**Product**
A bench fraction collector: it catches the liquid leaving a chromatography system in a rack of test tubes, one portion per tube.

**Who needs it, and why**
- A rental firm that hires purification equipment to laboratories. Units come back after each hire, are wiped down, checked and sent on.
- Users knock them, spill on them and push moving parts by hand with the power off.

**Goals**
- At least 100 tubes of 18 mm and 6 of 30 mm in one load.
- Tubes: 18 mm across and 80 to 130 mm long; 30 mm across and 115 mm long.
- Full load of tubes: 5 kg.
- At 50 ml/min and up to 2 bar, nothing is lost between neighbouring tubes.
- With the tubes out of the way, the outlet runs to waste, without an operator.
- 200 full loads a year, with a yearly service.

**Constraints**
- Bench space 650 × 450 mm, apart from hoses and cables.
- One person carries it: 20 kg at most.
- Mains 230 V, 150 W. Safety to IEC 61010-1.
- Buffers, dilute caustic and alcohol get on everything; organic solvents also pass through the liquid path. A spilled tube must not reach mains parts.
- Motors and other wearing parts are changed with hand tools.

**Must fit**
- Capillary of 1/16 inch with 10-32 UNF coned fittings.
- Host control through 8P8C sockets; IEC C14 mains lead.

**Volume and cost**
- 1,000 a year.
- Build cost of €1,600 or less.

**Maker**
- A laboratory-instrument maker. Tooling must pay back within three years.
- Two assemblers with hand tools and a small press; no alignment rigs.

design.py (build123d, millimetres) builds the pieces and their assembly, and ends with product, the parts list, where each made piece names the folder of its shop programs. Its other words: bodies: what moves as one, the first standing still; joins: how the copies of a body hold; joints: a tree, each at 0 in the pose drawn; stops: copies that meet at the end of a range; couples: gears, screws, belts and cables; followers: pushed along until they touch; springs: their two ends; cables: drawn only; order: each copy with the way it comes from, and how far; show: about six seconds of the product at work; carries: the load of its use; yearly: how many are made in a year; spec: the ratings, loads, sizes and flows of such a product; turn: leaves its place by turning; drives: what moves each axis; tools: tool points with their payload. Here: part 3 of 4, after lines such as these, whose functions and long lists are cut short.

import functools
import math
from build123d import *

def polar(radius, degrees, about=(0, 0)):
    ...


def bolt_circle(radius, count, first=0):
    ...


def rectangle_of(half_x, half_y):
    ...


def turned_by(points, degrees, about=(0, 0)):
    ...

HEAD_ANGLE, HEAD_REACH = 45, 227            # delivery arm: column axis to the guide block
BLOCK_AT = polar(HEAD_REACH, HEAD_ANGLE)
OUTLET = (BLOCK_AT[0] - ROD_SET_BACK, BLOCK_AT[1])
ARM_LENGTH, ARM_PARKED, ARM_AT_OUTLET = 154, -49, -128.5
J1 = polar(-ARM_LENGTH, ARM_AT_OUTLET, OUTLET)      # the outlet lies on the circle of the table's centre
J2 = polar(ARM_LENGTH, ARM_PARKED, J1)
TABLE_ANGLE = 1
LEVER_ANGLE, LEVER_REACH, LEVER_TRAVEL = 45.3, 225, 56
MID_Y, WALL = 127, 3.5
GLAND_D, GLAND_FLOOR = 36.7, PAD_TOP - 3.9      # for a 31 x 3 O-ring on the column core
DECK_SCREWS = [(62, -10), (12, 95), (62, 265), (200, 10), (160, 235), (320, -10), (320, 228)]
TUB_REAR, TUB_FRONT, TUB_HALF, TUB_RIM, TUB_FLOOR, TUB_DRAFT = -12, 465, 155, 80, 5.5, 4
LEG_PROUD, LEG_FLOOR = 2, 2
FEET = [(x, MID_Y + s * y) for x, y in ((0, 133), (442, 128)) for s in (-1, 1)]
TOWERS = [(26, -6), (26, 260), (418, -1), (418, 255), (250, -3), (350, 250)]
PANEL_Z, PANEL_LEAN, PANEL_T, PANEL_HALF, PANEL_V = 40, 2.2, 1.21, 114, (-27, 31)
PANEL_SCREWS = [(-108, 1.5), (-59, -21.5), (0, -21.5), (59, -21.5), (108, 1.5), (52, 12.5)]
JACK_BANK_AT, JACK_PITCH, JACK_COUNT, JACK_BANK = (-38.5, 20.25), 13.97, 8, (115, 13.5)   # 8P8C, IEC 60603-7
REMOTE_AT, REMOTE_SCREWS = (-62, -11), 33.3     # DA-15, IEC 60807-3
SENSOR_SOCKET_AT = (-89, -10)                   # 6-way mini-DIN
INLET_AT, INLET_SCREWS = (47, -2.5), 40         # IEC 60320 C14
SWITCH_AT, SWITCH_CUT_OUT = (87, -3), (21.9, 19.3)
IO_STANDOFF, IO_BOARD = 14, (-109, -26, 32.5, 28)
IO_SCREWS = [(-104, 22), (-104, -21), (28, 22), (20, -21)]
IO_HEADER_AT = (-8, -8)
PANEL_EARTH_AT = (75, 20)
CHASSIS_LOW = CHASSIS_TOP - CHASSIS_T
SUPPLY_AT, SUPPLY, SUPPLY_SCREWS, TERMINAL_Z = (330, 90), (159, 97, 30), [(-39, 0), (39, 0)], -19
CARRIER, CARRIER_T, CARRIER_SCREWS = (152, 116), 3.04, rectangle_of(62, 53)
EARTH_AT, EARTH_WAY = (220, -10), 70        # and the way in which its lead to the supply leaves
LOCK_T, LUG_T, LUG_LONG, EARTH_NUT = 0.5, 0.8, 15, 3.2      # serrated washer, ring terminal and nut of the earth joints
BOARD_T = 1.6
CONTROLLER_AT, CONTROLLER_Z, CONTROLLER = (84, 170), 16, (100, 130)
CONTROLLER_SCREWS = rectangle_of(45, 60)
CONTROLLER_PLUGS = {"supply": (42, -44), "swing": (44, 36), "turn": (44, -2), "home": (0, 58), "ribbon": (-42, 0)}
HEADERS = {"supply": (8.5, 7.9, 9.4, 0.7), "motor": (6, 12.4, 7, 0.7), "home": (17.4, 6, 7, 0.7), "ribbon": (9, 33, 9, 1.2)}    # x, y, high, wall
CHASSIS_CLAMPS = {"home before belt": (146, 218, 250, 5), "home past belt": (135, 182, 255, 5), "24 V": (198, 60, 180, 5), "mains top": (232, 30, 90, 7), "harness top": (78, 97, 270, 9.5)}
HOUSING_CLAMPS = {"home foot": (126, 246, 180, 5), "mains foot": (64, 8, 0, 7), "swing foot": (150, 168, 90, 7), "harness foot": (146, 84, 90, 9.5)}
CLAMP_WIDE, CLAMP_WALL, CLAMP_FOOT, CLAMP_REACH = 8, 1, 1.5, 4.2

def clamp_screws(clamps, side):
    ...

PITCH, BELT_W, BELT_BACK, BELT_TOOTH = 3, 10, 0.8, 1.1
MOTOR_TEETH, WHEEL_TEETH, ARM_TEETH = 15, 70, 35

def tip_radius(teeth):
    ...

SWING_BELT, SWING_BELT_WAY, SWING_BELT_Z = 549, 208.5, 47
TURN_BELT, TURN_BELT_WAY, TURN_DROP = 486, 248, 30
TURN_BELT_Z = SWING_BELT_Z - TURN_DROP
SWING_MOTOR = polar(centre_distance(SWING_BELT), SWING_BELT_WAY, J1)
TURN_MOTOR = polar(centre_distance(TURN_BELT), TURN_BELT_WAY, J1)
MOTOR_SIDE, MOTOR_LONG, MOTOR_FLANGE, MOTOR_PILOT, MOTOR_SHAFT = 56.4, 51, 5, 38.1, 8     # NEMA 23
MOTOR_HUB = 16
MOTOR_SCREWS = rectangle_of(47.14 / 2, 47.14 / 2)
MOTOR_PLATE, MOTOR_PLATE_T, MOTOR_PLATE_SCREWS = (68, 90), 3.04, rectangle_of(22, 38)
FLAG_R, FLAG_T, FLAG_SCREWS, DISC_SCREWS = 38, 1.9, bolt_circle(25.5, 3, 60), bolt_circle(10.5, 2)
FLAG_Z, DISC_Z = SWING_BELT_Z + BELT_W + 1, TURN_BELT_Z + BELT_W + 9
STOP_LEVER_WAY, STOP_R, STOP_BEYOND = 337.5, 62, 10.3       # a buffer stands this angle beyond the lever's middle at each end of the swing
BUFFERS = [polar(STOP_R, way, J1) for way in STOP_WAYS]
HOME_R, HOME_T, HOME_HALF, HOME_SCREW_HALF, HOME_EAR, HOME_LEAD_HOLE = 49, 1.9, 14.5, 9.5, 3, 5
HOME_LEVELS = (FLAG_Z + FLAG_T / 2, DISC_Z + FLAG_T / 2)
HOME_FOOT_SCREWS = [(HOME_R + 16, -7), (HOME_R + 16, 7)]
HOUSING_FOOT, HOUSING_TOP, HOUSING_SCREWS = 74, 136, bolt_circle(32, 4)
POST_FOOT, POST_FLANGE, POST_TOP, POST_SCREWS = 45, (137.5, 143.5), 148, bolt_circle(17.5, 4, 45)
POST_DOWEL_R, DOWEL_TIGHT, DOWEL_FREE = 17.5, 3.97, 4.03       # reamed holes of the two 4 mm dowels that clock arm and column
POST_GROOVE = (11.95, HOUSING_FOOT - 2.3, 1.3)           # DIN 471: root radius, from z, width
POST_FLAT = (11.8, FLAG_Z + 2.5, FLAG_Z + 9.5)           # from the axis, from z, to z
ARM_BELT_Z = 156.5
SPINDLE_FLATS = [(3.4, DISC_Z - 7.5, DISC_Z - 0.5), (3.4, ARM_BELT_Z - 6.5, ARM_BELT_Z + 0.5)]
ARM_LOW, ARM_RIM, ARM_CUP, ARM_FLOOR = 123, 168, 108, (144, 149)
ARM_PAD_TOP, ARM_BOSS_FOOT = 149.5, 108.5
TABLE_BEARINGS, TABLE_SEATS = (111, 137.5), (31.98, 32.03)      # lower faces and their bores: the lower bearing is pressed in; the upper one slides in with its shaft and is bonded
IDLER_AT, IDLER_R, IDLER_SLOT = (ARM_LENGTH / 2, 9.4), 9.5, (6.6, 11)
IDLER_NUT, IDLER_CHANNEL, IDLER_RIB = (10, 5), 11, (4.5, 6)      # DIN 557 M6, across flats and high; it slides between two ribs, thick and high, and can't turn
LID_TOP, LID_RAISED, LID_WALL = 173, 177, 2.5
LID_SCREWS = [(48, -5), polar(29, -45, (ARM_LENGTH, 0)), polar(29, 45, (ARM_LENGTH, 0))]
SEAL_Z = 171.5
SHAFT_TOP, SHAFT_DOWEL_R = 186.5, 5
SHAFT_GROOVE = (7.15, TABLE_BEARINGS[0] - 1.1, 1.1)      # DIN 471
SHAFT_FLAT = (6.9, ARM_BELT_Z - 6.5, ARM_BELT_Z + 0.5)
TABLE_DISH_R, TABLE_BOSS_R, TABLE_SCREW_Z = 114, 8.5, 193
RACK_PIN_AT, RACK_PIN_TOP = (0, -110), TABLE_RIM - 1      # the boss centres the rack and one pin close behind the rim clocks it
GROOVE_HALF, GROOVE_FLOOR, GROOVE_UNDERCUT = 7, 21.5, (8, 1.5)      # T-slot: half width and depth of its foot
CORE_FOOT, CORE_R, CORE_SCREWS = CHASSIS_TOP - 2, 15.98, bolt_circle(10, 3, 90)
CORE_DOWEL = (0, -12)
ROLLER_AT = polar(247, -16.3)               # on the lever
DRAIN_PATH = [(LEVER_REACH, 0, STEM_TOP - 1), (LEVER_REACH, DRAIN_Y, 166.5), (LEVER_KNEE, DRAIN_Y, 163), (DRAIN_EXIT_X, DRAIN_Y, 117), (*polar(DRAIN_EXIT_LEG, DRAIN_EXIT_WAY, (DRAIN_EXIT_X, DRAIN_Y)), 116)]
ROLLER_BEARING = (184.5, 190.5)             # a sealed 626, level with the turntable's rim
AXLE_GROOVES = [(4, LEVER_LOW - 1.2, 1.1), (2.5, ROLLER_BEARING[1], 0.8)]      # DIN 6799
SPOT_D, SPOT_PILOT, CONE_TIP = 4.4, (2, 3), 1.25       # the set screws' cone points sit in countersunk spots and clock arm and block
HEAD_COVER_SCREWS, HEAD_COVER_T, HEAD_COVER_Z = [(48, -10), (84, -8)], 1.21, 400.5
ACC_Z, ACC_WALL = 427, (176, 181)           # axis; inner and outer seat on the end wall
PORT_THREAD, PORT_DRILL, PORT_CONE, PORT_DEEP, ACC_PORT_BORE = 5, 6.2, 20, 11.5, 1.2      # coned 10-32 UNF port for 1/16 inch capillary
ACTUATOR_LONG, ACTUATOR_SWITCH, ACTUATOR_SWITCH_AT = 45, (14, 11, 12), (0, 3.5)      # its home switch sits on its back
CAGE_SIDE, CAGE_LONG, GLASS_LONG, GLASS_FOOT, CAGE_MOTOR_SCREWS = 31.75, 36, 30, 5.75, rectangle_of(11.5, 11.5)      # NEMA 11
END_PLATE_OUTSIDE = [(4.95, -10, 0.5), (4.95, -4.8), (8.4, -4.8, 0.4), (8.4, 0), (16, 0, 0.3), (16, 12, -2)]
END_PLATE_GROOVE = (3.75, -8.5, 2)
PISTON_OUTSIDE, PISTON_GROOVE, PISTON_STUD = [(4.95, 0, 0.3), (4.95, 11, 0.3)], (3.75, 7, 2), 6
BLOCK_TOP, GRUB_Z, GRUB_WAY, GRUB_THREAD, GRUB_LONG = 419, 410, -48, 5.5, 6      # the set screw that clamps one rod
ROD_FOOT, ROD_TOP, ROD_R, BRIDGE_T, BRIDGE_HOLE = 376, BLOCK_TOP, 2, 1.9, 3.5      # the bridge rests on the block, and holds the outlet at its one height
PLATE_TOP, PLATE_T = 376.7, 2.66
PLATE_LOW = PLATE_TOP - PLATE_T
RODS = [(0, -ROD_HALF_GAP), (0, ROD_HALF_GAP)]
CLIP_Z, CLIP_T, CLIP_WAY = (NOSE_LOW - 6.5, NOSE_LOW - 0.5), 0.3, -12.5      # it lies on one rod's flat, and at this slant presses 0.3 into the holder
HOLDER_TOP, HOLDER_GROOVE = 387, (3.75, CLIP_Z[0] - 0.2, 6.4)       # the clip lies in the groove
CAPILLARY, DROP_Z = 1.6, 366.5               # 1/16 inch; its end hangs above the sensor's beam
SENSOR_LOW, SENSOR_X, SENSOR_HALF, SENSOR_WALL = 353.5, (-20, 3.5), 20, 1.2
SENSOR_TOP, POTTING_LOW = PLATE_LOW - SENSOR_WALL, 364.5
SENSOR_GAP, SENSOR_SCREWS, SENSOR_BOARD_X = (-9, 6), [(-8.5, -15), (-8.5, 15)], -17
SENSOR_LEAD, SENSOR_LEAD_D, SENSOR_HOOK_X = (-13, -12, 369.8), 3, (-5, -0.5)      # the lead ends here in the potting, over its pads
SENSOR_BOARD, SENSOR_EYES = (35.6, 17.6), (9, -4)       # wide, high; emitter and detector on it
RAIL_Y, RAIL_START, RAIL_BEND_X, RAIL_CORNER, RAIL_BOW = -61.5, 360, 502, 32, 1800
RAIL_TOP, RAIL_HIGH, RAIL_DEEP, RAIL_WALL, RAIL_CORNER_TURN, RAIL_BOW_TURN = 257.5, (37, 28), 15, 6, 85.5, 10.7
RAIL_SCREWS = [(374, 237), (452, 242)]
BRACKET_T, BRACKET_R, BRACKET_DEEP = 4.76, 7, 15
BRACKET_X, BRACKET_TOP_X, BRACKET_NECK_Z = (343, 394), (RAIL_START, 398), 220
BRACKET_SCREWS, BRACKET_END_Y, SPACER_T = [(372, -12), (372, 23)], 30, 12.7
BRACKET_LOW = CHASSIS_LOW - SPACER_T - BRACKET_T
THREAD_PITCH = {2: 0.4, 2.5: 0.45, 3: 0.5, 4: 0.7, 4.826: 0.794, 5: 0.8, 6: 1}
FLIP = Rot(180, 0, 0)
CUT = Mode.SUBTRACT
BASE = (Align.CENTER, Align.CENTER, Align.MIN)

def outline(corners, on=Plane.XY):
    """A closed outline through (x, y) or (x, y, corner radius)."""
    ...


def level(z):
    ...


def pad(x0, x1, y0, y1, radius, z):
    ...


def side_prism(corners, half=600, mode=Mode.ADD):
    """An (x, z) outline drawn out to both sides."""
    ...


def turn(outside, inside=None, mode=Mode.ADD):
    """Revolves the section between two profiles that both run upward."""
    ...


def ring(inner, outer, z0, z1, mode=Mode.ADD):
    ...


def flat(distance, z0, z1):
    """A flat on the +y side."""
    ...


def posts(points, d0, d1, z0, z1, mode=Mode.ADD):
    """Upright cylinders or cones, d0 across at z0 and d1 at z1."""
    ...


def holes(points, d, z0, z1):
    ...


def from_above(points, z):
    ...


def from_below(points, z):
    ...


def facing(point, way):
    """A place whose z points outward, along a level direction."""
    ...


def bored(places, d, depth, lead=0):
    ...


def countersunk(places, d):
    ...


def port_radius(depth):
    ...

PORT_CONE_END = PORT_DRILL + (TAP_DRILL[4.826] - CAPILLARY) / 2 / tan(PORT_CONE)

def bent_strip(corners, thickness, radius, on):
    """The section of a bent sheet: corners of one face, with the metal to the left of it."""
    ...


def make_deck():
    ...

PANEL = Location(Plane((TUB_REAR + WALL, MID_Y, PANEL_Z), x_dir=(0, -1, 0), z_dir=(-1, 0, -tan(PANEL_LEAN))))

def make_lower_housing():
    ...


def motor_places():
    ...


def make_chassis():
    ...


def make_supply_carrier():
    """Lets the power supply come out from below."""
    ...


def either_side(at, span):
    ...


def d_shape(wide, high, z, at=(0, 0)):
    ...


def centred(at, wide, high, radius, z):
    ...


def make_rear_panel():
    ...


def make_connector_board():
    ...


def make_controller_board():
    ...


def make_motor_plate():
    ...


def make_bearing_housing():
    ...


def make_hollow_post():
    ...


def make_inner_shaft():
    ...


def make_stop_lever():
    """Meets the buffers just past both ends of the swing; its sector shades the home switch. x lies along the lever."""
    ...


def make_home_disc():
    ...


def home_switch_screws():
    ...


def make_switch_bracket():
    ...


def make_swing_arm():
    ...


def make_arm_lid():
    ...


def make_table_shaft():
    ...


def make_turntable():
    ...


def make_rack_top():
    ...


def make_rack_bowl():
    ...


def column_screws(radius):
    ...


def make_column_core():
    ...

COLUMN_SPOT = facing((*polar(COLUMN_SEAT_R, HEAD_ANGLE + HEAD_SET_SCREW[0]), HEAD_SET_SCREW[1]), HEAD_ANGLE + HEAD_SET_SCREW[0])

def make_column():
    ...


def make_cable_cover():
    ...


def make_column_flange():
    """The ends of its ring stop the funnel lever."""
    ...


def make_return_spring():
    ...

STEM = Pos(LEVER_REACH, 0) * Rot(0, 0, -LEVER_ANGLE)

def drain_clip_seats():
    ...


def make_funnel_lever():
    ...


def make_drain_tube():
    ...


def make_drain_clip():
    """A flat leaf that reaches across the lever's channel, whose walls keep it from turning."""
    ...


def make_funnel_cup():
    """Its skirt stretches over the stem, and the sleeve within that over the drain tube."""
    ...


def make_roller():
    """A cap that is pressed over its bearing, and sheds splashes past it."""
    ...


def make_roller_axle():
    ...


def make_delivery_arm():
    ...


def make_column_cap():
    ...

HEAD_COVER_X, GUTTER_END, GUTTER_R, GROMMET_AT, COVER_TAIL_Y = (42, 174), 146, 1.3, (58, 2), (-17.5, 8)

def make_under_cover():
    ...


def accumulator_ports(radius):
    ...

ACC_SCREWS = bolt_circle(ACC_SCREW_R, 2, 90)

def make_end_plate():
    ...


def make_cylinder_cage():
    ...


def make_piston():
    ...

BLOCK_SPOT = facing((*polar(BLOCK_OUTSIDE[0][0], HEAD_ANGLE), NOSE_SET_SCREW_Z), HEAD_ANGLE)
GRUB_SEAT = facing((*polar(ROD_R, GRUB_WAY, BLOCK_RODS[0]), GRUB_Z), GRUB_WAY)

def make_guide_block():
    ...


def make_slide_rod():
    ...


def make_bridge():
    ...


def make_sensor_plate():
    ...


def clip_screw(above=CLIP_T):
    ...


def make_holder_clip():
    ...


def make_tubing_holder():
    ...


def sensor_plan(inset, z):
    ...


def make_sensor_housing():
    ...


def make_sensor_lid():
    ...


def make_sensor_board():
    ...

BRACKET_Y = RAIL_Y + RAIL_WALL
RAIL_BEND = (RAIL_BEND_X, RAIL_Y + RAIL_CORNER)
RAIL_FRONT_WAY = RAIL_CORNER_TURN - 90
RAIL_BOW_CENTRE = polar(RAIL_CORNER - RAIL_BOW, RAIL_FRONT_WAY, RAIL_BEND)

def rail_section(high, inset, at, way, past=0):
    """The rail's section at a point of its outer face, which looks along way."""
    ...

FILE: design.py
@functools.cache
def rail_body(inset=0.0, past=0.0):
    ways = [RAIL_FRONT_WAY + (RAIL_BOW_TURN - math.degrees(inset / RAIL_BOW)) * k / 4 for k in range(5)]
    with BuildPart() as rail:
        loft([rail_section(RAIL_HIGH[0], inset, (RAIL_START + inset, RAIL_Y), -90, past), rail_section(RAIL_HIGH[1], inset, (RAIL_BEND_X, RAIL_Y), -90, past)], ruled=True)
        revolve(rail_section(RAIL_HIGH[1], inset, (RAIL_BEND_X, RAIL_Y), -90, past), Axis((*RAIL_BEND, 0), (0, 0, 1)), RAIL_CORNER_TURN)
        loft([rail_section(RAIL_HIGH[1], inset, polar(RAIL_BOW, way, RAIL_BOW_CENTRE), way, past) for way in ways])
    return rail.part


def rail_screws():
    return [facing((x, RAIL_Y, z), -90) for x, z in RAIL_SCREWS]


@functools.cache
def rail_casting():
    with BuildPart() as rail:
        add(rail_body())
        add(rail_body(RAIL_WALL, 1), mode=CUT)
        left, right, web = RAIL_START - 1, BRACKET_TOP_X[1] + 1.5, RAIL_START + RAIL_WALL
        extrude(outline([(left, BRACKET_Y), (right, BRACKET_Y), (right + 0.6, RAIL_Y + 20), (left, RAIL_Y + 20)], level(210)), 20, mode=CUT)    # the bracket enters here
        extrude(pad(web - 0.7, web + 13, BRACKET_Y - 0.7, RAIL_Y + 20, 0, 220), RAIL_TOP - RAIL_WALL - 220.7, taper=1.1, mode=CUT)      # draft for the slide
    return rail.part


def make_guard_rail():
    with BuildPart() as rail:
        add(rail_casting())
        bored(rail_screws(), 5.3, RAIL_WALL + 1)
        countersunk(rail_screws(), 9.4)
    return rail.part


BRACKET_HEAD = [(BRACKET_TOP_X[1], 232.5, 3), (464, 235.5, 3), (464, 250, 3), (RAIL_START + RAIL_WALL + 1.5, 250, 3), (RAIL_START + RAIL_WALL + 1.5, 229, 1)]


BRACKET_BEND = BRACKET_T + BRACKET_R
BRACKET_FOOT_TOP = BRACKET_LOW + BRACKET_T
BRACKET_RISE = Vector(BRACKET_TOP_X[0] - BRACKET_X[0], 0, BRACKET_NECK_Z - BRACKET_LOW - BRACKET_BEND)
RIB_PLANE = Plane((BRACKET_X[0], 0, BRACKET_LOW + BRACKET_BEND), x_dir=(0, 1, 0), z_dir=(BRACKET_RISE.Z, 0, -BRACKET_RISE.X))


def bracket_web():
    low = BRACKET_LOW + BRACKET_BEND
    return [(BRACKET_X[0], low), (BRACKET_X[1], low), (BRACKET_TOP_X[1], BRACKET_NECK_Z), *BRACKET_HEAD, (BRACKET_TOP_X[0], BRACKET_NECK_Z)]


def make_guard_bracket():
    foot = [(BRACKET_Y, BRACKET_LOW + BRACKET_BEND + 1), (BRACKET_Y, BRACKET_LOW), (BRACKET_END_Y, BRACKET_LOW)]
    with BuildPart() as bracket:
        extrude(bent_strip(foot, BRACKET_T, BRACKET_R, Plane.YZ.offset(BRACKET_X[0])), BRACKET_X[1] - BRACKET_X[0])
        split(bisect_by=level(BRACKET_LOW + BRACKET_BEND), keep=Keep.BOTTOM)
        extrude(outline(bracket_web(), Plane.XZ.offset(-BRACKET_Y)), -BRACKET_T)
        holes(BRACKET_SCREWS, 5.5, BRACKET_LOW, BRACKET_FOOT_TOP)
        bored(rail_screws(), 5, RAIL_WALL + BRACKET_T)
    return bracket.part


def rib_plan():
    """The rib that is welded along the bracket's rear edge and on along its foot; x is the product's y, and y rises along that edge."""
    web, front, foot, top = BRACKET_Y + BRACKET_T, BRACKET_Y + BRACKET_DEEP, 0.4 - BRACKET_R, SPACER_T - BRACKET_R - 0.7
    return outline([(web, foot, BRACKET_R + 1), (BRACKET_END_Y, foot), (BRACKET_END_Y, top, 3), (front, top, 5), (front, BRACKET_RISE.length), (web, BRACKET_RISE.length)])


def make_guard_rib():
    with BuildPart() as rib:
        extrude(rib_plan(), BRACKET_T)
    return rib.part


def spacer_plan():
    return pad(BRACKET_X[0] + 11, BRACKET_X[1] - 1, MID_Y - TUB_HALF + 1, BRACKET_END_Y, 2, CHASSIS_LOW - SPACER_T)


def make_guard_spacer():
    with BuildPart() as spacer:
        extrude(spacer_plan(), SPACER_T)
        holes(BRACKET_SCREWS, 5.5, CHASSIS_LOW - SPACER_T, CHASSIS_LOW)
    return spacer.part


# ==== Standard parts and bought units

def hexagon(across_flats, z0, z1, mode=Mode.ADD):
    extrude(outline(bolt_circle(across_flats / math.sqrt(3), 6), level(z0)), z1 - z0, mode=mode)


@functools.cache
def screw(kind, d, length):
    """cap: ISO 4762; button: ISO 7380; pan: ISO 7045; tapping: for plastics; slotted: ISO 2009; sunk: ISO 10642; set: ISO 4026."""
    wide, high = {"cap": ({2.5: 4.5, 3: 5.5, 4: 7, 5: 8.5, 6: 10}.get(d), d), "button": (min(1.9 * d, 10.5), 0.55 * d), "pan": ({2: 4, 3: 5.6}.get(d), 0.8 * d),
                  "tapping": (1.9 * d, 0.83 * d), "slotted": (9.3, 0), "sunk": (2.24 * d, 0), "set": (d, 0)}[kind]
    shank = [(0.1 * d, -length), (d / 2, 0.8 * d - length)] if kind == "tapping" else [(d / 2, -length, 0.12 * d)]
    with BuildPart() as part:
        if kind == "slotted":
            turn(shank + [(d / 2, (d - wide) / 2), (wide / 2, 0)])
            Box(12, 1.3, 2.4, mode=CUT)
        elif kind == "sunk":
            turn(shank + [(d / 2, (d - wide) / 2), (wide / 2, 0)])
            hexagon(0.65 * d, -0.4 * d, 0, CUT)
        elif kind == "set":
            turn(shank + [(d / 2, 0)])
            hexagon(d / 2, -d / 2, 0, CUT)
        else:
            turn(shank + [(d / 2, 0), (wide / 2, 0), (wide / 2, high, 0.1 * d if kind == "cap" else -0.8 * high)])
            if kind in ("cap", "button"):
                hexagon(d * (0.8 if kind == "cap" else 0.62), high * 0.45, high, CUT)
            else:
                with Locations((0, 0, high)):
                    Box(d, d / 4, high, mode=CUT)
                    Box(d / 4, d, high, mode=CUT)
    return part.part


def tube(bore, outside, z0, z1):
    with BuildPart() as part:
        ring(bore / 2, outside / 2, z0, z1)
    return part.part


def bearing(bore, outside, wide):
    """The inner and the outer ring of a ball bearing."""
    between = bore + 0.32 * (outside - bore)
    with BuildPart() as outer:
        turn([(outside / 2, 0, 0.3), (outside / 2, wide, 0.3)], [(between / 2 + 0.2, 0), (between / 2 + 0.2, wide)])
    return tube(bore, between, 0, wide), outer.part


def retaining_clip(root, outside, thick, gap):
    with BuildPart() as clip:
        ring(root / 2, outside / 2, 0, thick)
        with Locations((outside / 2, 0)):
            Box(outside, gap, 3 * thick, mode=CUT)
    return clip.part


def nut(d, across_flats, high):
    with BuildPart() as part:
        hexagon(across_flats, 0, high)
        holes([(0, 0)], d, 0, high)
    return part.part


def square_nut(d, across_flats, high):
    with BuildPart() as part:
        Box(across_flats, across_flats, high, align=BASE)
        holes([(0, 0)], d, 0, high)
    return part.part


def clinch_nut(d, shank, body, high):
    with BuildPart() as part:
        turn([(shank / 2, -0.9), (shank / 2, 0), (body / 2, 0), (body / 2, high)], [(d / 2, -0.9), (d / 2, high)])
    return part.part


def pin(d, length):
    with BuildPart() as part:
        turn([(d / 2, 0, d / 10), (d / 2, length, d / 10)])
    return part.part


def o_ring(bore, cord):
    with BuildPart() as part:
        Torus((bore + cord) / 2, cord / 2)
    return part.part


def foot():
    with BuildPart() as part:
        turn([(6.7, -LEG_FLOOR), (8, 0)])
    return part.part


def hex_spacer():
    with BuildPart() as part:
        hexagon(7, -TURN_DROP, 0)
        posts([(0, 0)], 4, 4, 0, 8)
        holes([(0, 0)], 4, -TURN_DROP, 11 - TURN_DROP)
    return part.part


def shoulder_screw():
    """ISO 7379, 8 x 16; its thread points up."""
    with BuildPart() as part:
        turn([(6.5, -21.5, 0.5), (6.5, -16), (4, -16), (4, 0), (3, 0), (3, 11, 0.6)])
        hexagon(4, -21.5, -18.2, CUT)
    return part.part


def stepper(side, long, pilot, screws, thread, room):
    """The case of a stepper motor; its face lies at z = 0 and the shaft points down."""
    with BuildPart() as case:
        for z0, z1, corner in ((0, 0.2 * long, 0.07), (0.2 * long, 0.8 * long, 0.15), (0.8 * long, long, 0.07)):
            extrude(centred((0, 0), side, side, corner * side, z0), z1 - z0)
        posts([(0, 0)], pilot, pilot, -1.6, 0)
        holes(screws, thread, 0, 0.18 * long)
        holes([(0, 0)], room[0], 0.2 * long, 0.8 * long)
        holes([(0, 0)], room[1], -2, 0.9 * long)
    return case.part


def flanged_stepper():
    """NEMA 23: the screws pass through a thin flange, and the case is notched behind them."""
    with BuildPart() as case:
        add(stepper(MOTOR_SIDE, MOTOR_LONG, MOTOR_PILOT, MOTOR_SCREWS, 5.1, (35.4, MOTOR_SHAFT + 0.1)))
        for x, y in MOTOR_SCREWS:
            extrude(centred((1.2 * x, 1.2 * y), 19, 19, 4.7, MOTOR_FLANGE), MOTOR_LONG, mode=CUT)
    return case.part


def stepper_rotor():
    with BuildPart() as rotor:
        turn([(MOTOR_SHAFT / 2, -24, 0.4), (MOTOR_SHAFT / 2, 11), (17.5, 11), (17.5, 40), (MOTOR_SHAFT / 2, 40), (MOTOR_SHAFT / 2, 45)])
        flat(MOTOR_SHAFT / 2 - 0.5, -25, -4)
    return rotor.part


def actuator():
    with BuildPart() as case:
        add(stepper(28, ACTUATOR_LONG, 22, CAGE_MOTOR_SCREWS, 2.5, (16, 5.1)))
        extrude(centred(ACTUATOR_SWITCH_AT, *ACTUATOR_SWITCH[:2], 1, ACTUATOR_LONG), ACTUATOR_SWITCH[2])
    return case.part


def actuator_rod():
    with BuildPart() as rod:
        turn([(1.5, -ACTUATOR_REACH - PISTON_STUD, 0.3), (1.5, -ACTUATOR_REACH), (2.5, -ACTUATOR_REACH), (2.5, 14)])
    return rod.part


def pulley(teeth, bore, hub, set_screw, flanges=2, taps=()):
    """An AT3 pulley; its belt lies from z = 0 up, and its hub, with the set screw on +y, above that. A single flange is on the hub's side."""
    tip, top = tip_radius(teeth), BELT_W + 1
    hub_top = top + hub[1]
    with BuildPart() as wheel:
        extrude(outline([p for k in range(teeth) for p in turned_by([(tip - BELT_TOOTH, -0.7), (tip - BELT_TOOTH, 0.7), polar(tip, math.degrees(1.15 / tip)), polar(tip, 360 / teeth - math.degrees(1.15 / tip))], 360 * k / teeth)], level(-1)), top + 1)
        for z in (top - 0.7, -1)[:flanges]:
            posts([(0, 0)], 2 * tip + 4, 2 * tip + 4, z, z + 0.7)
        posts([(0, 0)], hub[0], hub[0], top, hub_top)
        holes([(0, 0)], bore, -1, hub_top)
        bored([facing((0, hub[0] / 2, set_screw[1]), 90)], set_screw[0], hub[0] / 2)
        if taps:
            holes(taps[0], 3, taps[1] - 7, taps[1])
    return wheel.part


def belt(wheels):
    """A closed belt round (x, y, radius), anticlockwise; a negative radius is an idler on its back."""
    def loop(grow):
        rounds = [(x, y, r + grow) for x, y, r in wheels]
        runs = []
        for a, b in zip(rounds, rounds[1:] + rounds[:1]):
            way = math.degrees(math.atan2(b[1] - a[1], b[0] - a[0]) - math.acos((a[2] - b[2]) / math.dist(a[:2], b[:2])))
            runs.append((polar(a[2], way, a), polar(b[2], way, b)))
        with BuildSketch() as inside:
            with BuildLine():
                for (a, b), (c, _) in zip(runs, runs[1:] + runs[:1]):
                    Line(a, b)
                    TangentArc(b, c, tangent=Vector(*b) - Vector(*a))
            make_face()
        return inside.sketch, runs

    room, runs = loop(0)
    teeth = [outline(turned_by([(s - 1.25, -0.1), (s + 1.25, -0.1), (s + 0.75, BELT_TOOTH), (s - 0.75, BELT_TOOTH)], math.degrees(math.atan2(b[1] - a[1], b[0] - a[0])), a))
             for a, b in runs for s in (PITCH * k for k in range(4, int(math.dist(a, b) / PITCH) - 3))]
    with BuildPart() as band:
        with BuildSketch():
            add(loop(BELT_BACK)[0])
            add(room, mode=CUT)
            add(teeth)
        extrude(amount=BELT_W)
    return band.part


def home_switch():
    """A slotted optical switch; x points away from the swing axis, and the flag passes at z = 0."""
    with BuildPart() as switch:
        extrude(pad(FLAG_R - 3.7, HOME_R - HOME_EAR, -3.2, 3.2, 0, -6.5), 13)
        extrude(pad(HOME_R - HOME_EAR, HOME_R, -12.5, 12.5, 0, -4), 8)
        extrude(pad(FLAG_R - 5, FLAG_R + 4, -4, 4, 0, -2.5), 5, mode=CUT)
        bored([facing((HOME_R, s * HOME_SCREW_HALF, 0), 0) for s in (-1, 1)], 3.2, HOME_EAR)
    return switch.part


def power_supply():
    long, wide, high = SUPPLY
    with BuildPart() as case:
        extrude(centred((0, 0), long, wide, 1, -high), high)
        extrude(pad(-long / 2, 14 - long / 2, -wide / 2 + 2, wide / 2 - 2, 0, -high), high + TERMINAL_Z, mode=CUT)
        holes([(7 - long / 2, 9.5 * k) for k in range(-3, 4)], 7, TERMINAL_Z, TERMINAL_Z + 3)      # terminals
        holes(SUPPLY_SCREWS, 3, -4, 0)
    return case.part


def mains_inlet():
    """Its flange lies behind z = 0."""
    with BuildPart() as inlet:
        extrude(centred((0, 0), 27.5, 19.5, 3, -26), 31)
        extrude(outline([(-27, 0, 4), (0, -10.7, 9), (27, 0, 4), (0, 10.7, 9)], level(-3)), 3)
        extrude(centred((0, 0), 47, 7.5, 3.7, -3), 3)
        extrude(outline([(-12, -8, 1.5), (12, -8, 1.5), (12, 3, 1), (7, 8, 1), (-7, 8, 1), (-12, 3, 1)], level(-11)), 17, mode=CUT)
        for at in ((-7, -2), (7, -2), (0, 2)):
            extrude(centred(at, 2, 4, 0, -11), 12)
            extrude(centred(at, 0.8, 6.3, 0, -33), 7)
        holes(either_side((0, 0), INLET_SCREWS), 3.2, -3, 0)
    return inlet.part


def mains_switch():
    with BuildPart() as switch:
        extrude(centred((0, 0), *SWITCH_CUT_OUT, 0.3, -15), 15)
        extrude(centred((0, 0), 24, 21, 1, 0), 2)
        side_prism([(-8, 2), (8, 2), (8, 5), (0, 3), (-8, 2.6)], 7.5)
        for at in rectangle_of(4, 5):
            extrude(centred(at, 0.8, 4.8, 0, -22), 7)
    return switch.part


def jack_places():
    return [((k - (JACK_COUNT - 1) / 2) * JACK_PITCH, 0) for k in range(JACK_COUNT)]


JACK_MOUTH = [(-5.9, 5), (-5.9, -2), (-3.1, -2), (-3.1, -3.6), (-2, -3.6), (-2, -5.2), (2, -5.2), (2, -3.6), (3.1, -3.6), (3.1, -2), (5.9, -2), (5.9, 5)]


def jack_bank():
    with BuildPart() as bank:
        extrude(centred((0, 0), *JACK_BANK, 0, 0), IO_STANDOFF + 1)
        for at in jack_places():
            extrude(outline(turned_by(JACK_MOUTH, 0, at), level(3)), IO_STANDOFF, mode=CUT)
    return bank.part


def modular_plug():
    with BuildPart() as plug:
        extrude(outline([(x + math.copysign(0.02, x), y) for x, y in JACK_MOUTH]), 20)
        extrude(centred((0, 0.5), 14, 11, 2, 20), 12, taper=8)
        posts([(0, 0.5)], 8, 6.5, 32, 40)
    return plug.part


def remote_socket():
    face = IO_STANDOFF - PANEL_T
    with BuildPart() as socket:
        extrude(centred((0, 0), 27, 10, 1, 0), face - 1)
        extrude(centred((0, 0), 39.2, 12.5, 1, face - 4), 4)
        extrude(d_shape(25.5, 8, face), 6)
        holes([(2.74 * (k - 3.5), 1.42) for k in range(8)] + [(2.74 * (k - 3), -1.42) for k in range(7)], 1.2, face + 1, face + 6)
        holes(either_side((0, 0), REMOTE_SCREWS), 3, face - 4, face)
    return socket.part


def jack_screw():
    with BuildPart() as part:
        hexagon(4.75, 0, 5)
        posts([(0, 0)], 3, 3, -5, 0)
        holes([(0, 0)], 2.5, 1, 5)
    return part.part


def sensor_socket():
    face = IO_STANDOFF - PANEL_T
    with BuildPart() as socket:
        extrude(centred((0, 0), 13, 13, 0.5, 0), face)
        holes([(0, 0)], 9.5, face - 7, face)
    return socket.part


def sensor_plug():
    with BuildPart() as plug:
        turn([(4.75, 0, 0.3), (4.75, 10), (6, 10), (6, 28, -1), (3.5, 29), (2.6, 40)])
    return plug.part


def header(long, wide, high, wall):
    """A shrouded board header with a keyway."""
    with BuildPart() as part:
        extrude(centred((0, 0), long, wide, 0, 0), high)
        extrude(centred((0, 0), long - 2 * wall, wide - 2 * wall, 0, 2), high, mode=CUT)
        extrude(centred((0, wide / 2), 3, 2 * wall + 1, 0, 2), high, mode=CUT)
    return part.part


def header_plug(long, wide, high, wall):
    with BuildPart() as part:
        extrude(centred((0, 0), long - 2 * wall + 0.04, wide - 2 * wall + 0.04, 0, 2), high + 1)
        extrude(centred((0, wide / 2 - wall), 2.8, 2 * wall, 0, 2), high - 2)
    return part.part


def side_looker():
    """An infrared emitter or detector on its leads, looking along -x."""
    with BuildPart() as part:
        extrude(centred((0, 0), 2.4, 4.4, 0, 11.6), 4.8)
        for y in (-1.27, 1.27):
            extrude(centred((0, y), 0.5, 0.5, 0, 0), 11.6)
    return part.part


def fitting():
    """Finger-tight, as it sits in a coned port."""
    tip, nose, last_thread = PORT_CONE_END - 0.7, PORT_DRILL + 0.4, PORT_THREAD - 1.2
    with BuildPart() as part:
        turn([(port_radius(tip), -tip), (port_radius(nose), -nose), (port_radius(nose), -last_thread), (2.413, -last_thread, 0.4), (2.413, 2), (5, 2, 0.4), (5, 9, 0.4), (3, 9), (3, 13, 0.3)],
             [(CAPILLARY / 2, -tip), (CAPILLARY / 2, 13)])
    return part.part


def sensor_potting():
    """A plug of stiff epoxy paste above the beam: it shuts the housing, holds the board, and grips the lead's sheath ahead of its pads."""
    with BuildPart() as resin:
        extrude(sensor_plan(0.05, SENSOR_TOP), SENSOR_TOP - POTTING_LOW, dir=(0, 0, -1), taper=1)
        add(make_sensor_housing(), mode=CUT)
        holes(SENSOR_SCREWS, 3, POTTING_LOW, SENSOR_TOP)
        extrude(pad(SENSOR_BOARD_X, SENSOR_BOARD_X + BOARD_T, -SENSOR_BOARD[0] / 2, SENSOR_BOARD[0] / 2, 0, SENSOR_LOW + SENSOR_WALL), SENSOR_BOARD[1], mode=CUT)
        extrude(pad(SENSOR_BOARD_X, SENSOR_BOARD_X + BOARD_T + 1.8, -6, 11, 0, POTTING_LOW), 5.6, mode=CUT)      # round the board's parts
        bored([facing(SENSOR_LEAD, -90)], SENSOR_LEAD_D, 0, SENSOR_HALF)
    return resin.part


def cable_clamp(bore):
    """The leads run along x; the screw lies on -y."""
    middle, screw_y = bore / 2 + CLAMP_WALL, -bore / 2 - CLAMP_REACH
    with BuildPart() as clamp:
        extrude(pad(-CLAMP_WIDE / 2, CLAMP_WIDE / 2, screw_y - CLAMP_WIDE / 2, 0, 0, 0), CLAMP_FOOT)
        with Locations(facing((0, 0, middle), 0)):
            Cylinder(middle, CLAMP_WIDE)
        extrude(pad(-CLAMP_WIDE / 2, CLAMP_WIDE / 2, middle - 0.6, middle + 1.5, 0, middle - 1), 2)       # latch
        bored([facing((CLAMP_WIDE / 2, 0, middle), 0)], bore, CLAMP_WIDE)
        holes([(0, screw_y)], 3.4, 0, CLAMP_FOOT)
    return clamp.part


def cone_screw(length):
    """ISO 4027, M5; z = 0 lies on the face that its spot is sunk in."""
    tip = (CONE_TIP - SPOT_D) / 2
    with BuildPart() as part:
        turn([(CONE_TIP / 2, tip), (2.5, 2.5 - SPOT_D / 2), (2.5, tip + length)])
        hexagon(2.5, tip + length - 2.5, tip + length, CUT)
    return part.part


def ring_terminal():
    """Crimped on its lead, which leaves along +x."""
    with BuildPart() as lug:
        ring(2.15, 4, 0, LUG_T)
        extrude(pad(3, LUG_LONG, -2, 2, 0, 0), LUG_T)
        barrel = facing((LUG_LONG, 0, 2), 0)
        with Locations(barrel * Pos(0, 0, -7)):
            Cylinder(1.9, 7, align=BASE)
        bored([barrel], 2.4, 6)
    return lug.part


def grommet():
    with BuildPart() as part:
        turn([(5.5, -1.5, 0.5), (5.5, 0), (4, 0), (4, HEAD_COVER_T), (5, HEAD_COVER_T), (4.2, HEAD_COVER_T + 1.5)], [(2.5, -1.5), (2.5, HEAD_COVER_T + 1.5)])
    return part.part


def hose_connector():
    with BuildPart() as part:
        turn([(3.9, -16), (4.7, -10), (4.2, -10), (4.2, -2), (7.5, -2), (7.5, 2), (4.8, 2), (4.8, 10), (5.4, 10), (4.5, 16)], [(3.2, -16), (3.6, 16)])
    return part.part


# ==== Where things stand

SWING = Pos(*J1) * Rot(0, 0, ARM_PARKED)
TABLE = Pos(*J2) * Rot(0, 0, TABLE_ANGLE)
LEVER = Rot(0, 0, LEVER_ANGLE)
HEAD = Rot(0, 0, HEAD_ANGLE)
NOZZLE = Pos(*OUTLET)
BLOCK = Pos(*BLOCK_AT)
HOME = Pos(*J1) * Rot(0, 0, SWING_BELT_WAY)
STOP = Pos(*J1, FLAG_Z) * Rot(0, 0, STOP_LEVER_WAY)
MOTORS = [Pos(*at, CHASSIS_LOW - drop) * Rot(0, 0, way) for (at, way), drop in zip(motor_places(), (0, TURN_DROP))]
ACCUMULATOR = HEAD * facing((ACC_WALL[1], 0, ACC_Z), 0)
CAGE = ACCUMULATOR * Pos(0, 0, ACC_WALL[0] - ACC_WALL[1] - CAGE_LONG)
PISTON_Z = END_PLATE_OUTSIDE[0][1] - 0.2 - PISTON_OUTSIDE[-1][1]
ACTUATOR_REACH = PISTON_Z - (ACC_WALL[0] - ACC_WALL[1] - CAGE_LONG)
POWER = Pos(*SUPPLY_AT, CHASSIS_LOW - CARRIER_T)
IO = PANEL * Pos(0, 0, -IO_STANDOFF)
CONTROL = Pos(*CONTROLLER_AT, CONTROLLER_Z + BOARD_T)
SOCKETS = {name: CONTROL * Pos(*at) for name, at in CONTROLLER_PLUGS.items()} | {"panel": IO * Pos(*IO_HEADER_AT, -BOARD_T) * FLIP * Rot(0, 0, 90)}
EYES = NOZZLE * Location(Plane((SENSOR_BOARD_X, 0, SENSOR_LOW + SENSOR_WALL + SENSOR_BOARD[1] / 2), x_dir=(0, 1, 0), z_dir=(1, 0, 0)))
CLIP = NOZZLE * Pos(*RODS[0]) * Rot(0, 0, CLIP_WAY)
ROLLER = LEVER * Pos(*ROLLER_AT)

DRAIN_END = LEVER * Location(Plane(DRAIN_PATH[-1], z_dir=Vector(DRAIN_PATH[-1]) - Vector(DRAIN_PATH[-2])))
CLAMPS = {name: (Pos(x, y, z) * Rot(0, 0, way) * hung, bore) for clamps, z, hung in ((CHASSIS_CLAMPS, CHASSIS_LOW, FLIP), (HOUSING_CLAMPS, CONTROLLER_Z, Location()))
          for name, (x, y, way, bore) in clamps.items()}
EARTH_STUD, EARTH_SCREW = PANEL * Pos(*PANEL_EARTH_AT, -PANEL_T) * FLIP, Pos(*EARTH_AT, CHASSIS_LOW) * FLIP
EARTH_NUTS = (2 * LOCK_T + LUG_T, 3 * LOCK_T + 2 * LUG_T + EARTH_NUT)        # the incoming earth has a nut of its own
EARTH_LUGS = [EARTH_STUD * Pos(0, 0, LOCK_T) * Rot(0, 0, 180), EARTH_STUD * Pos(0, 0, EARTH_NUTS[0] + EARTH_NUT),
              EARTH_SCREW * Pos(0, 0, LOCK_T) * Rot(0, 0, 180), EARTH_SCREW * Pos(0, 0, LOCK_T + LUG_T) * Rot(0, 0, -EARTH_WAY)]
EARTH_WASHERS = [EARTH_STUD, *[EARTH_STUD * Pos(0, 0, z - LOCK_T) for z in EARTH_NUTS], EARTH_SCREW, EARTH_SCREW * Pos(0, 0, LOCK_T + 2 * LUG_T)]
ARM_PULLEY_Z = ARM_BELT_Z + BELT_W
SET_SCREW_Z = BELT_W + 4.5
POST_SCREW_Z = BELT_W + 7
HOSE_END = (-31, 293, 117)


def lift(z):
    return Pos(0, 0, z)


def set_screw_in(pulley_place, flat_at, length, z=SET_SCREW_Z):
    return pulley_place * facing((0, flat_at + length, z), 90)


if __name__ == "__main__":
    swing_pulley = Pos(*J1, SWING_BELT_Z) * Rot(0, 0, ARM_PARKED + 90)
    spindle = Pos(*J1)
    turn_pulley = spindle * lift(TURN_BELT_Z)
    arm_pulleys = [place * lift(ARM_PULLEY_Z) * Rot(0, 180, 0) for place in (spindle, TABLE)]
    motor_pulleys = [motor * lift(SWING_BELT_Z - CHASSIS_LOW) for motor in MOTORS]
    post_inner, post_outer = bearing(25, 47, 12)
    spindle_inner, spindle_outer = bearing(8, 19, 6)
    table_inner, table_outer = bearing(15, 32, 9)
    roller_inner, roller_outer = bearing(6, 19, 6)
    post_levels, spindle_levels = (HOUSING_FOOT, HOUSING_TOP - 12), (POST_FOOT, POST_TOP - 6)
    motor_case, motor_rotor = flanged_stepper(), stepper_rotor()
    motor_pulley = pulley(MOTOR_TEETH, MOTOR_SHAFT, (MOTOR_HUB, 7), (3, SET_SCREW_Z))
    motor_plate, slide_rod, switch = make_motor_plate(), make_slide_rod(), home_switch()
    seal, dowel, idler, rubber_foot = o_ring(7, 1.5), pin(4, 10), tube(6, 2 * IDLER_R, 0, 6), foot()
    m3_nut, m4_nut, standoff = clinch_nut(3, 4.2, 6.3, 1.5), clinch_nut(4, 5.4, 7.9, 2), tube(3, 4.2, 0, IO_STANDOFF)
    washer, lug, earth_nut = tube(4.3, 8, 0, LOCK_T), ring_terminal(), nut(4, 7, EARTH_NUT)
    spacer, jack, eye, finger_tight = hex_spacer(), jack_screw(), side_looker(), fitting()
    buffer, buffer_screw = tube(8, 12, -16, 0), shoulder_screw()
    spindle_clip = retaining_clip(7, 14, 0.9, 5.8)
    drain_clip, clamps = make_drain_clip(), {bore: cable_clamp(bore) for bore in (5, 7, 9.5)}
    sockets = {kind: header(*sizes) for kind, sizes in HEADERS.items()}
    plugs = {kind: header_plug(*sizes) for kind, sizes in HEADERS.items()}
    wheel_tip, motor_tip, arm_tip = tip_radius(WHEEL_TEETH), tip_radius(MOTOR_TEETH), tip_radius(ARM_TEETH)

    assembly = Compound(children=[
        Location() * make_chassis(),  # Chassis-1
        Location() * make_deck(),  # Deck-1
        Location() * make_lower_housing(),  # Lower housing-1
        *[place * rubber_foot for place in from_above(FEET, LEG_FLOOR)],  # Foot
        *[place * screw("tapping", 4.2, 22) for place in from_below(DECK_SCREWS, CHASSIS_LOW)],  # Deck screw
        *[place * screw("cap", 4, 12) for place in from_below(TOWERS, CHASSIS_LOW - WALL)],  # Housing screw

        PANEL * make_rear_panel(),  # Rear panel-1
        *[PANEL * place * m3_nut for place in from_below(PANEL_SCREWS, -PANEL_T)],  # Panel nut
        *[PANEL * place * screw("pan", 3, 8) for place in from_above(PANEL_SCREWS, WALL)],  # Panel screw
        *[PANEL * place * standoff for place in from_below(IO_SCREWS, 0)],  # Standoff
        PANEL * Pos(*PANEL_EARTH_AT) * FLIP * pin(4, 12),  # Earth stud-1
        *[place * washer for place in EARTH_WASHERS],  # Earth washer
        *[place * lug for place in EARTH_LUGS],  # Earth lug
        *[EARTH_STUD * lift(z) * earth_nut for z in EARTH_NUTS],  # Earth nut
        PANEL * Pos(*INLET_AT, -PANEL_T) * mains_inlet(),  # Mains inlet-1
        *[PANEL * place * screw("pan", 3, 8) for place in from_above(either_side(INLET_AT, INLET_SCREWS), 0)],  # Inlet screw
        *[PANEL * place * nut(3, 5.5, 2.4) for place in from_below(either_side(INLET_AT, INLET_SCREWS), -PANEL_T - 3)],  # Inlet nut
        PANEL * Pos(*SWITCH_AT) * mains_switch(),  # Mains switch-1
        IO * lift(-BOARD_T) * make_connector_board(),  # Connector board-1
        *[IO * place * screw("pan", 3, 8) for place in from_below(IO_SCREWS, -BOARD_T)],  # Connector board screw
        IO * Pos(*JACK_BANK_AT) * jack_bank(),  # Modular jacks-1
        IO * Pos(*REMOTE_AT) * remote_socket(),  # Remote socket-1
        *[PANEL * place * jack for place in from_above(either_side(REMOTE_AT, REMOTE_SCREWS), 0)],  # Jack screw
        IO * Pos(*SENSOR_SOCKET_AT) * sensor_socket(),  # Sensor socket-1
        IO * Pos(*JACK_BANK_AT, 3) * Pos(*jack_places()[0]) * modular_plug(),  # Accumulator plug-1
        IO * Pos(*SENSOR_SOCKET_AT, IO_STANDOFF - PANEL_T - 7) * sensor_plug(),  # Sensor plug-1
        CONTROL * lift(-BOARD_T) * make_controller_board(),  # Controller board-1
        *[CONTROL * place * screw("tapping", 2.9, 9.5) for place in from_above(CONTROLLER_SCREWS, 0)],  # Controller screw
        *[SOCKETS[name] * sockets["ribbon"] for name in ("ribbon", "panel")],  # Ribbon header
        *[SOCKETS[name] * plugs["ribbon"] for name in ("ribbon", "panel")],  # Ribbon plug
        SOCKETS["supply"] * sockets["supply"],  # Supply header-1
        SOCKETS["supply"] * plugs["supply"],  # Supply plug-1
        *[SOCKETS[name] * sockets["motor"] for name in ("swing", "turn")],  # Motor header
        *[SOCKETS[name] * plugs["motor"] for name in ("swing", "turn")],  # Motor plug
        SOCKETS["home"] * sockets["home"],  # Switch header-1
        SOCKETS["home"] * plugs["home"],  # Switch plug-1
        POWER * make_supply_carrier(),  # Supply carrier-1
        POWER * power_supply(),  # Power supply-1
        *[POWER * place * screw("button", 3, 6) for place in from_above(SUPPLY_SCREWS, CARRIER_T)],  # Supply screw
        *[POWER * place * screw("cap", 4, 12) for place in from_below(CARRIER_SCREWS, 0)],  # Carrier screw
        EARTH_WASHERS[-1] * lift(LOCK_T) * screw("cap", 4, 12),  # Earth screw-1
        *[place * clamps[5] for place, bore in CLAMPS.values() if bore == 5],  # Small cable clamp
        *[place * clamps[7] for place, bore in CLAMPS.values() if bore == 7],  # Medium cable clamp
        *[place * clamps[9.5] for place, bore in CLAMPS.values() if bore == 9.5],  # Large cable clamp
        *[place * screw("pan", 3, 8) for place in from_below(clamp_screws(CHASSIS_CLAMPS, 1), CHASSIS_LOW - CLAMP_FOOT)],  # Chassis clamp screw
        *[place * screw("tapping", 2.9, 9.5) for place in from_above(clamp_screws(HOUSING_CLAMPS, -1), CONTROLLER_Z + CLAMP_FOOT)],  # Housing clamp screw

        Pos(*J1) * make_bearing_housing(),  # Bearing housing-1
        *[spindle * place * screw("cap", 5, 20) for place in from_below(HOUSING_SCREWS, CHASSIS_LOW)],  # Bearing housing screw
        *[spindle * lift(z) * post_outer for z in post_levels],  # Post bearing outer
        *[spindle * lift(z) * post_inner for z in post_levels],  # Post bearing inner
        SWING * Rot(0, 0, 90) * make_hollow_post(),  # Hollow post-1
        SWING * Pos(POST_DOWEL_R, 0, POST_FLANGE[0] + 0.5) * dowel,  # Dowel-1
        spindle * lift(HOUSING_FOOT - 1) * tube(25.3, 31.5, 0, 1),  # Preload washer-1
        spindle * lift(POST_GROOVE[1] + 0.1) * retaining_clip(2 * POST_GROOVE[0], 30, 1.2, 3),  # Post circlip-1
        swing_pulley * pulley(WHEEL_TEETH, 25, (40, 10), (5, POST_SCREW_Z), 2, (turned_by(FLAG_SCREWS, STOP_LEVER_WAY - ARM_PARKED - 90), BELT_W + 1)),  # Swing pulley-1
        set_screw_in(swing_pulley, POST_FLAT[0], 8, POST_SCREW_Z) * screw("set", 5, 8),  # Swing pulley screw-1
        STOP * make_stop_lever(),  # Stop lever-1
        *[STOP * place * screw("button", 3, 8) for place in from_above(FLAG_SCREWS, FLAG_T)],  # Stop lever screw
        *[place * buffer for place in from_above(BUFFERS, CHASSIS_LOW)],  # Buffer
        *[place * buffer_screw for place in from_above(BUFFERS, CHASSIS_LOW)],  # Buffer screw
        *[motor * lift(-MOTOR_PLATE_T) * motor_plate for motor in MOTORS],  # Motor plate
        *[motor * motor_case for motor in MOTORS],  # Stepper stator
        *[motor * motor_rotor for motor in MOTORS],  # Stepper rotor
        *[motor * place * m4_nut for motor in MOTORS for place in from_below(MOTOR_SCREWS, -MOTOR_PLATE_T)],  # Motor nut
        *[motor * place * screw("cap", 4, 12) for motor in MOTORS for place in from_above(MOTOR_SCREWS, MOTOR_FLANGE)],  # Motor screw
        *[motor * place * screw("cap", 4, 12) for motor in MOTORS for place in from_below(MOTOR_PLATE_SCREWS, -MOTOR_PLATE_T)],  # Motor plate screw
        *[MOTORS[1] * place * spacer for place in from_above(MOTOR_PLATE_SCREWS, TURN_DROP)],  # Motor spacer
        *[place * motor_pulley for place in motor_pulleys],  # Motor pulley
        *[set_screw_in(place, MOTOR_SHAFT / 2 - 0.5, 4) * screw("set", 3, 4) for place in motor_pulleys],  # Motor pulley screw
        lift(SWING_BELT_Z) * belt([(*J1, wheel_tip), (*SWING_MOTOR, motor_tip)]),  # Swing belt-1
        lift(TURN_BELT_Z) * belt([(*J1, wheel_tip), (*TURN_MOTOR, motor_tip)]),  # Turn belt-1
        HOME * make_switch_bracket(),  # Switch bracket-1
        *[HOME * place * screw("cap", 4, 12) for place in from_below(HOME_FOOT_SCREWS, CHASSIS_LOW - HOME_T)],  # Switch bracket screw
        *[HOME * lift(z) * switch for z in HOME_LEVELS],  # Home switch
        *[HOME * place * m3_nut for place in home_switch_screws()],  # Home switch nut
        *[HOME * place * lift(-HOME_T - HOME_EAR) * FLIP * screw("button", 3, 8) for place in home_switch_screws()],  # Home switch screw

        spindle * make_inner_shaft(),  # Inner shaft-1
        *[spindle * lift(z) * spindle_outer for z in spindle_levels],  # Shaft bearing outer
        *[spindle * lift(z) * spindle_inner for z in spindle_levels],  # Shaft bearing inner
        *[spindle * lift(z) * spindle_clip for z in (POST_FOOT - 1, POST_TOP + 0.1)],  # Shaft clip
        turn_pulley * pulley(WHEEL_TEETH, 8, (28, 8), (4, SET_SCREW_Z + 0.5), 2, (DISC_SCREWS, DISC_Z - TURN_BELT_Z)),  # Turn pulley-1
        set_screw_in(turn_pulley, SPINDLE_FLATS[0][0], 8, SET_SCREW_Z + 0.5) * screw("set", 4, 8),  # Turn pulley screw-1
        spindle * lift(DISC_Z) * make_home_disc(),  # Home disc-1
        *[spindle * place * screw("button", 3, 8) for place in from_above(DISC_SCREWS, DISC_Z + FLAG_T)],  # Home disc screw
        arm_pulleys[0] * pulley(ARM_TEETH, 8, (22, 6), (4, SET_SCREW_Z - 0.5)),  # Arm pulley-1
        set_screw_in(arm_pulleys[0], SPINDLE_FLATS[1][0], 6, SET_SCREW_Z - 0.5) * screw("set", 4, 6),  # Arm pulley screw-1
        arm_pulleys[1] * pulley(ARM_TEETH, 15, (26, 6), (4, SET_SCREW_Z - 0.5), 1),  # Table pulley-1
        set_screw_in(arm_pulleys[1], SHAFT_FLAT[0], 6, SET_SCREW_Z - 0.5) * screw("set", 4, 6),  # Arm pulley screw-2

        SWING * make_swing_arm(),  # Swing arm-1
        *[SWING * place * screw("cap", 4, 12) for place in from_above(POST_SCREWS, ARM_PAD_TOP)],  # Arm screw
        SWING * lift(ARM_BELT_Z) * belt([(0, 0, arm_tip), (ARM_LENGTH, 0, arm_tip), (*IDLER_AT, -IDLER_R - BELT_BACK)]),  # Arm belt-1
        SWING * Pos(*IDLER_AT, ARM_PAD_TOP) * tube(6.2, 10, 0, ARM_BELT_Z - 1 - ARM_PAD_TOP),  # Idler spacer-1
        *[SWING * Pos(*IDLER_AT, ARM_BELT_Z + z) * idler for z in (-1, 5)],  # Idler bearing
        SWING * Pos(*IDLER_AT, ARM_PULLEY_Z + 1) * screw("button", 6, 30),  # Idler screw-1
        SWING * Pos(*IDLER_AT, ARM_FLOOR[0]) * FLIP * square_nut(6, *IDLER_NUT),  # Idler nut-1
        SWING * make_arm_lid(),  # Arm lid-1
        *[SWING * place * screw("button", 3, 16) for place in from_above(LID_SCREWS, LID_RAISED)],  # Lid screw
        TABLE * lift(SEAL_Z) * tube(15, 24, 0, 5),  # Lip seal-1
        *[TABLE * lift(z) * table_outer for z in TABLE_BEARINGS],  # Table bearing outer
        *[TABLE * lift(z) * table_inner for z in TABLE_BEARINGS],  # Table bearing inner
        TABLE * make_table_shaft(),  # Table shaft-1
        TABLE * lift(SHAFT_GROOVE[1] + 0.05) * retaining_clip(2 * SHAFT_GROOVE[0], 19, 1, 2),  # Table circlip-1
        TABLE * Pos(SHAFT_DOWEL_R, 0, SHAFT_TOP - 5) * pin(3, 8),  # Drive pin-1
        TABLE * make_turntable(),  # Turntable-1
        TABLE * lift(TABLE_SCREW_Z) * screw("cap", 4, 16),  # Table screw-1
        TABLE * Pos(*RACK_PIN_AT, RACK_PIN_TOP - 12) * pin(6, 12),  # Rack pin-1
        TABLE * make_rack_bowl(),  # Rack bowl-1
        TABLE * make_rack_top(),  # Rack top-1

        Location() * make_column_core(),  # Column core-1
        *[place * screw("cap", 6, 20) for place in from_below(CORE_SCREWS, CHASSIS_LOW)],  # Core screw
        Pos(*CORE_DOWEL, CORE_FOOT - 6) * dowel,  # Dowel-2
        lift(GLAND_FLOOR + 1.5) * o_ring(31, 3),  # Column seal-1
        Location() * make_column_flange(),  # Column flange-1
        Location() * make_return_spring(),  # Return spring-1
        Location() * make_column(),  # Column-1
        *[place * screw("button", 5, 12) for place in column_screws(GROOVE_FLOOR)],  # Column screw
        Location() * make_cable_cover(),  # Cable cover-1
        LEVER * make_funnel_lever(),  # Funnel lever-1
        LEVER * STEM * make_funnel_cup(),  # Funnel cup-1
        LEVER * make_drain_tube(),  # Drain tube-1
        *[LEVER * place * drain_clip for place in drain_clip_seats()],  # Drain clip
        *[LEVER * place * lift(CLIP_T) * screw("tapping", 2.2, 9.5) for place in drain_clip_seats()],  # Drain clip screw
        Pos(*HOSE_END) * Rot(-90, 0, 0) * hose_connector(),  # Hose connector-1
        ROLLER * make_roller_axle(),  # Roller axle-1
        ROLLER * lift(AXLE_GROOVES[0][1] + 0.05) * retaining_clip(8, 16, 1, 6.8),  # Axle clip-1
        ROLLER * lift(ROLLER_BEARING[0]) * roller_inner,  # Roller bearing inner-1
        ROLLER * lift(ROLLER_BEARING[0]) * roller_outer,  # Roller bearing outer-1
        ROLLER * lift(AXLE_GROOVES[1][1] + 0.05) * retaining_clip(5, 11, 0.7, 4.1),  # Roller clip-1
        ROLLER * make_roller(),  # Roller-1

        HEAD * make_delivery_arm(),  # Delivery arm-1
        COLUMN_SPOT * cone_screw(8),  # Hub screw-1
        BLOCK * BLOCK_SPOT * cone_screw(10),  # Nose screw-1
        Location() * make_column_cap(),  # Column cap-1
        HEAD * make_under_cover(),  # Under cover-1
        *[HEAD * place * screw("pan", 3, 8) for place in from_below(HEAD_COVER_SCREWS, HEAD_COVER_Z - HEAD_COVER_T)],  # Cover screw
        HEAD * Pos(*GROMMET_AT, HEAD_COVER_Z - HEAD_COVER_T) * grommet(),  # Grommet-1
        ACCUMULATOR * make_end_plate(),  # End plate-1
        *[ACCUMULATOR * place * screw("cap", 3, 20) for place in from_above(ACC_SCREWS, END_PLATE_OUTSIDE[-1][1] - 3.5)],  # End plate screw
        *[ACCUMULATOR * lift(z + 1) * seal for z in (END_PLATE_GROOVE[1], PISTON_Z + PISTON_GROOVE[1])],  # Accumulator seal
        ACCUMULATOR * accumulator_ports(16)[0] * finger_tight,  # Outlet fitting-1
        CAGE * make_cylinder_cage(),  # Cylinder cage-1
        CAGE * tube(10, 14, GLASS_FOOT, GLASS_FOOT + GLASS_LONG),  # Glass tube-1
        CAGE * FLIP * actuator(),  # Linear stepper-1
        *[CAGE * place * screw("cap", 2.5, 10) for place in from_above(CAGE_MOTOR_SCREWS, 6.5)],  # Linear stepper screw
        CAGE * FLIP * actuator_rod(),  # Linear stepper rod-1
        ACCUMULATOR * lift(PISTON_Z) * make_piston(),  # Piston-1

        BLOCK * make_guide_block(),  # Guide block-1
        BLOCK * GRUB_SEAT * lift(GRUB_LONG) * screw("set", 4, GRUB_LONG),  # Block screw-1
        *[NOZZLE * Pos(*at) * Rot(0, 0, CLIP_WAY) * slide_rod for at in RODS],  # Slide rod
        NOZZLE * make_bridge(),  # Bridge-1
        *[NOZZLE * place * screw("pan", 2, 6) for place in from_above(RODS, ROD_TOP + BRIDGE_T)],  # Bridge screw
        NOZZLE * make_sensor_plate(),  # Sensor plate-1
        *[NOZZLE * place * screw("sunk", 2, 4) for place in from_below(RODS, PLATE_LOW + 0.06)],  # Rod screw
        NOZZLE * make_tubing_holder(),  # Tubing holder-1
        NOZZLE * lift(HOLDER_TOP) * finger_tight,  # Outlet fitting-2
        CLIP * make_holder_clip(),  # Holder clip-1
        CLIP * clip_screw() * screw("pan", 2, 4),  # Clip screw-1
        NOZZLE * make_sensor_housing(),  # Drop sensor housing-1
        NOZZLE * make_sensor_lid(),  # Drop sensor lid-1
        *[NOZZLE * place * screw("tapping", 2.2, 9.5) for place in from_above(SENSOR_SCREWS, PLATE_TOP)],  # Sensor screw
        EYES * make_sensor_board(),  # Drop sensor board-1
        EYES * Pos(*SENSOR_EYES, BOARD_T) * eye,  # Emitter-1
        EYES * Pos(-SENSOR_EYES[0], SENSOR_EYES[1], BOARD_T) * side_looker(),  # Detector-1
        NOZZLE * sensor_potting(),  # Sensor potting-1

        Location() * make_guard_spacer(),  # Guard spacer-1
        Location() * make_guard_bracket(),  # Guard bracket-1
        *[place * screw("cap", 5, 25) for place in from_below(BRACKET_SCREWS, BRACKET_LOW)],  # Bracket screw
        Location(RIB_PLANE) * make_guard_rib(),  # Guard rib-1
        Location() * make_guard_rail(),  # Guard rail-1
        *[place * screw("slotted", 5, 12) for place in rail_screws()],  # Rail screw
    ])


# ==== Product

UP, DOWN, REAR, FRONT = [0, 0, 1], [0, 0, -1], [-1, 0, 0], [1, 0, 0]
DARK, BLACK = "#5b575d", "#26262a"


def spot(place, *point):
    return [round(v, 2) for v in (place * Pos(*point)).position]


def heading(place, *direction):
    return [round(v, 4) for v in (place * Pos(*direction)).position - place.position]


def level_way(degrees):
    return heading(Rot(0, 0, degrees), 1, 0, 0)


def copies(name, last, first=1):
    return [f"{name}-{k}" for k in range(first, last + 1)]


def thread(male, d, start, end, pitch=None):
    return {"male": male, "d": d, "pitch": pitch or THREAD_PITCH[d], "from": start, "to": end}


def threads_at(places, d, depth):
    return [thread(False, d, spot(place, 0, 0, 0), spot(place, 0, 0, -depth)) for place in places]


def made(name, material, finish, **more):
    return {name: {"folder": name.lower().replace(" ", "_"), "material": material, "finish": finish, **more}}


def unit(name, grams, finish, material, **more):
    return {"bought": name, "grams": grams, "finish": finish, "material": material, **more}


def pulley_unit(teeth, bore, grams, hub, size, z, taps=()):
    across = threads_at([facing((0, hub / 2, z), 90)], size, (hub - bore) / 2)
    return unit(f"AT3 timing pulley, {teeth} teeth for a 10 mm belt, bore {bore}", grams, "aluminium", "aluminium 6061-T6", threads=across + threads_at(taps, 3, 7))


def put(names, way=None, travel=40, **more):
    return {"put": [names] if isinstance(names, str) else names, **({"from": way, "travel": travel} if way else {}), **more}


def group(name, *steps):
    return {"group": name, "steps": list(steps)}


def cable(d, finish, *points):
    """Points lie on the base unless they name a body; the ends carry their direction."""
    return {"d": d, "finish": finish, "through": [list(p) if isinstance(p[0], str) else ["base", list(p)] for p in points]}


def end(place, point, way, body="base"):
    return body, spot(place, *point), heading(place, *way)


def into_plug(name, kind, shift=(0, 0), way=DOWN):
    return end(SOCKETS[name], (*shift, HEADERS[kind][2] + 3), way)
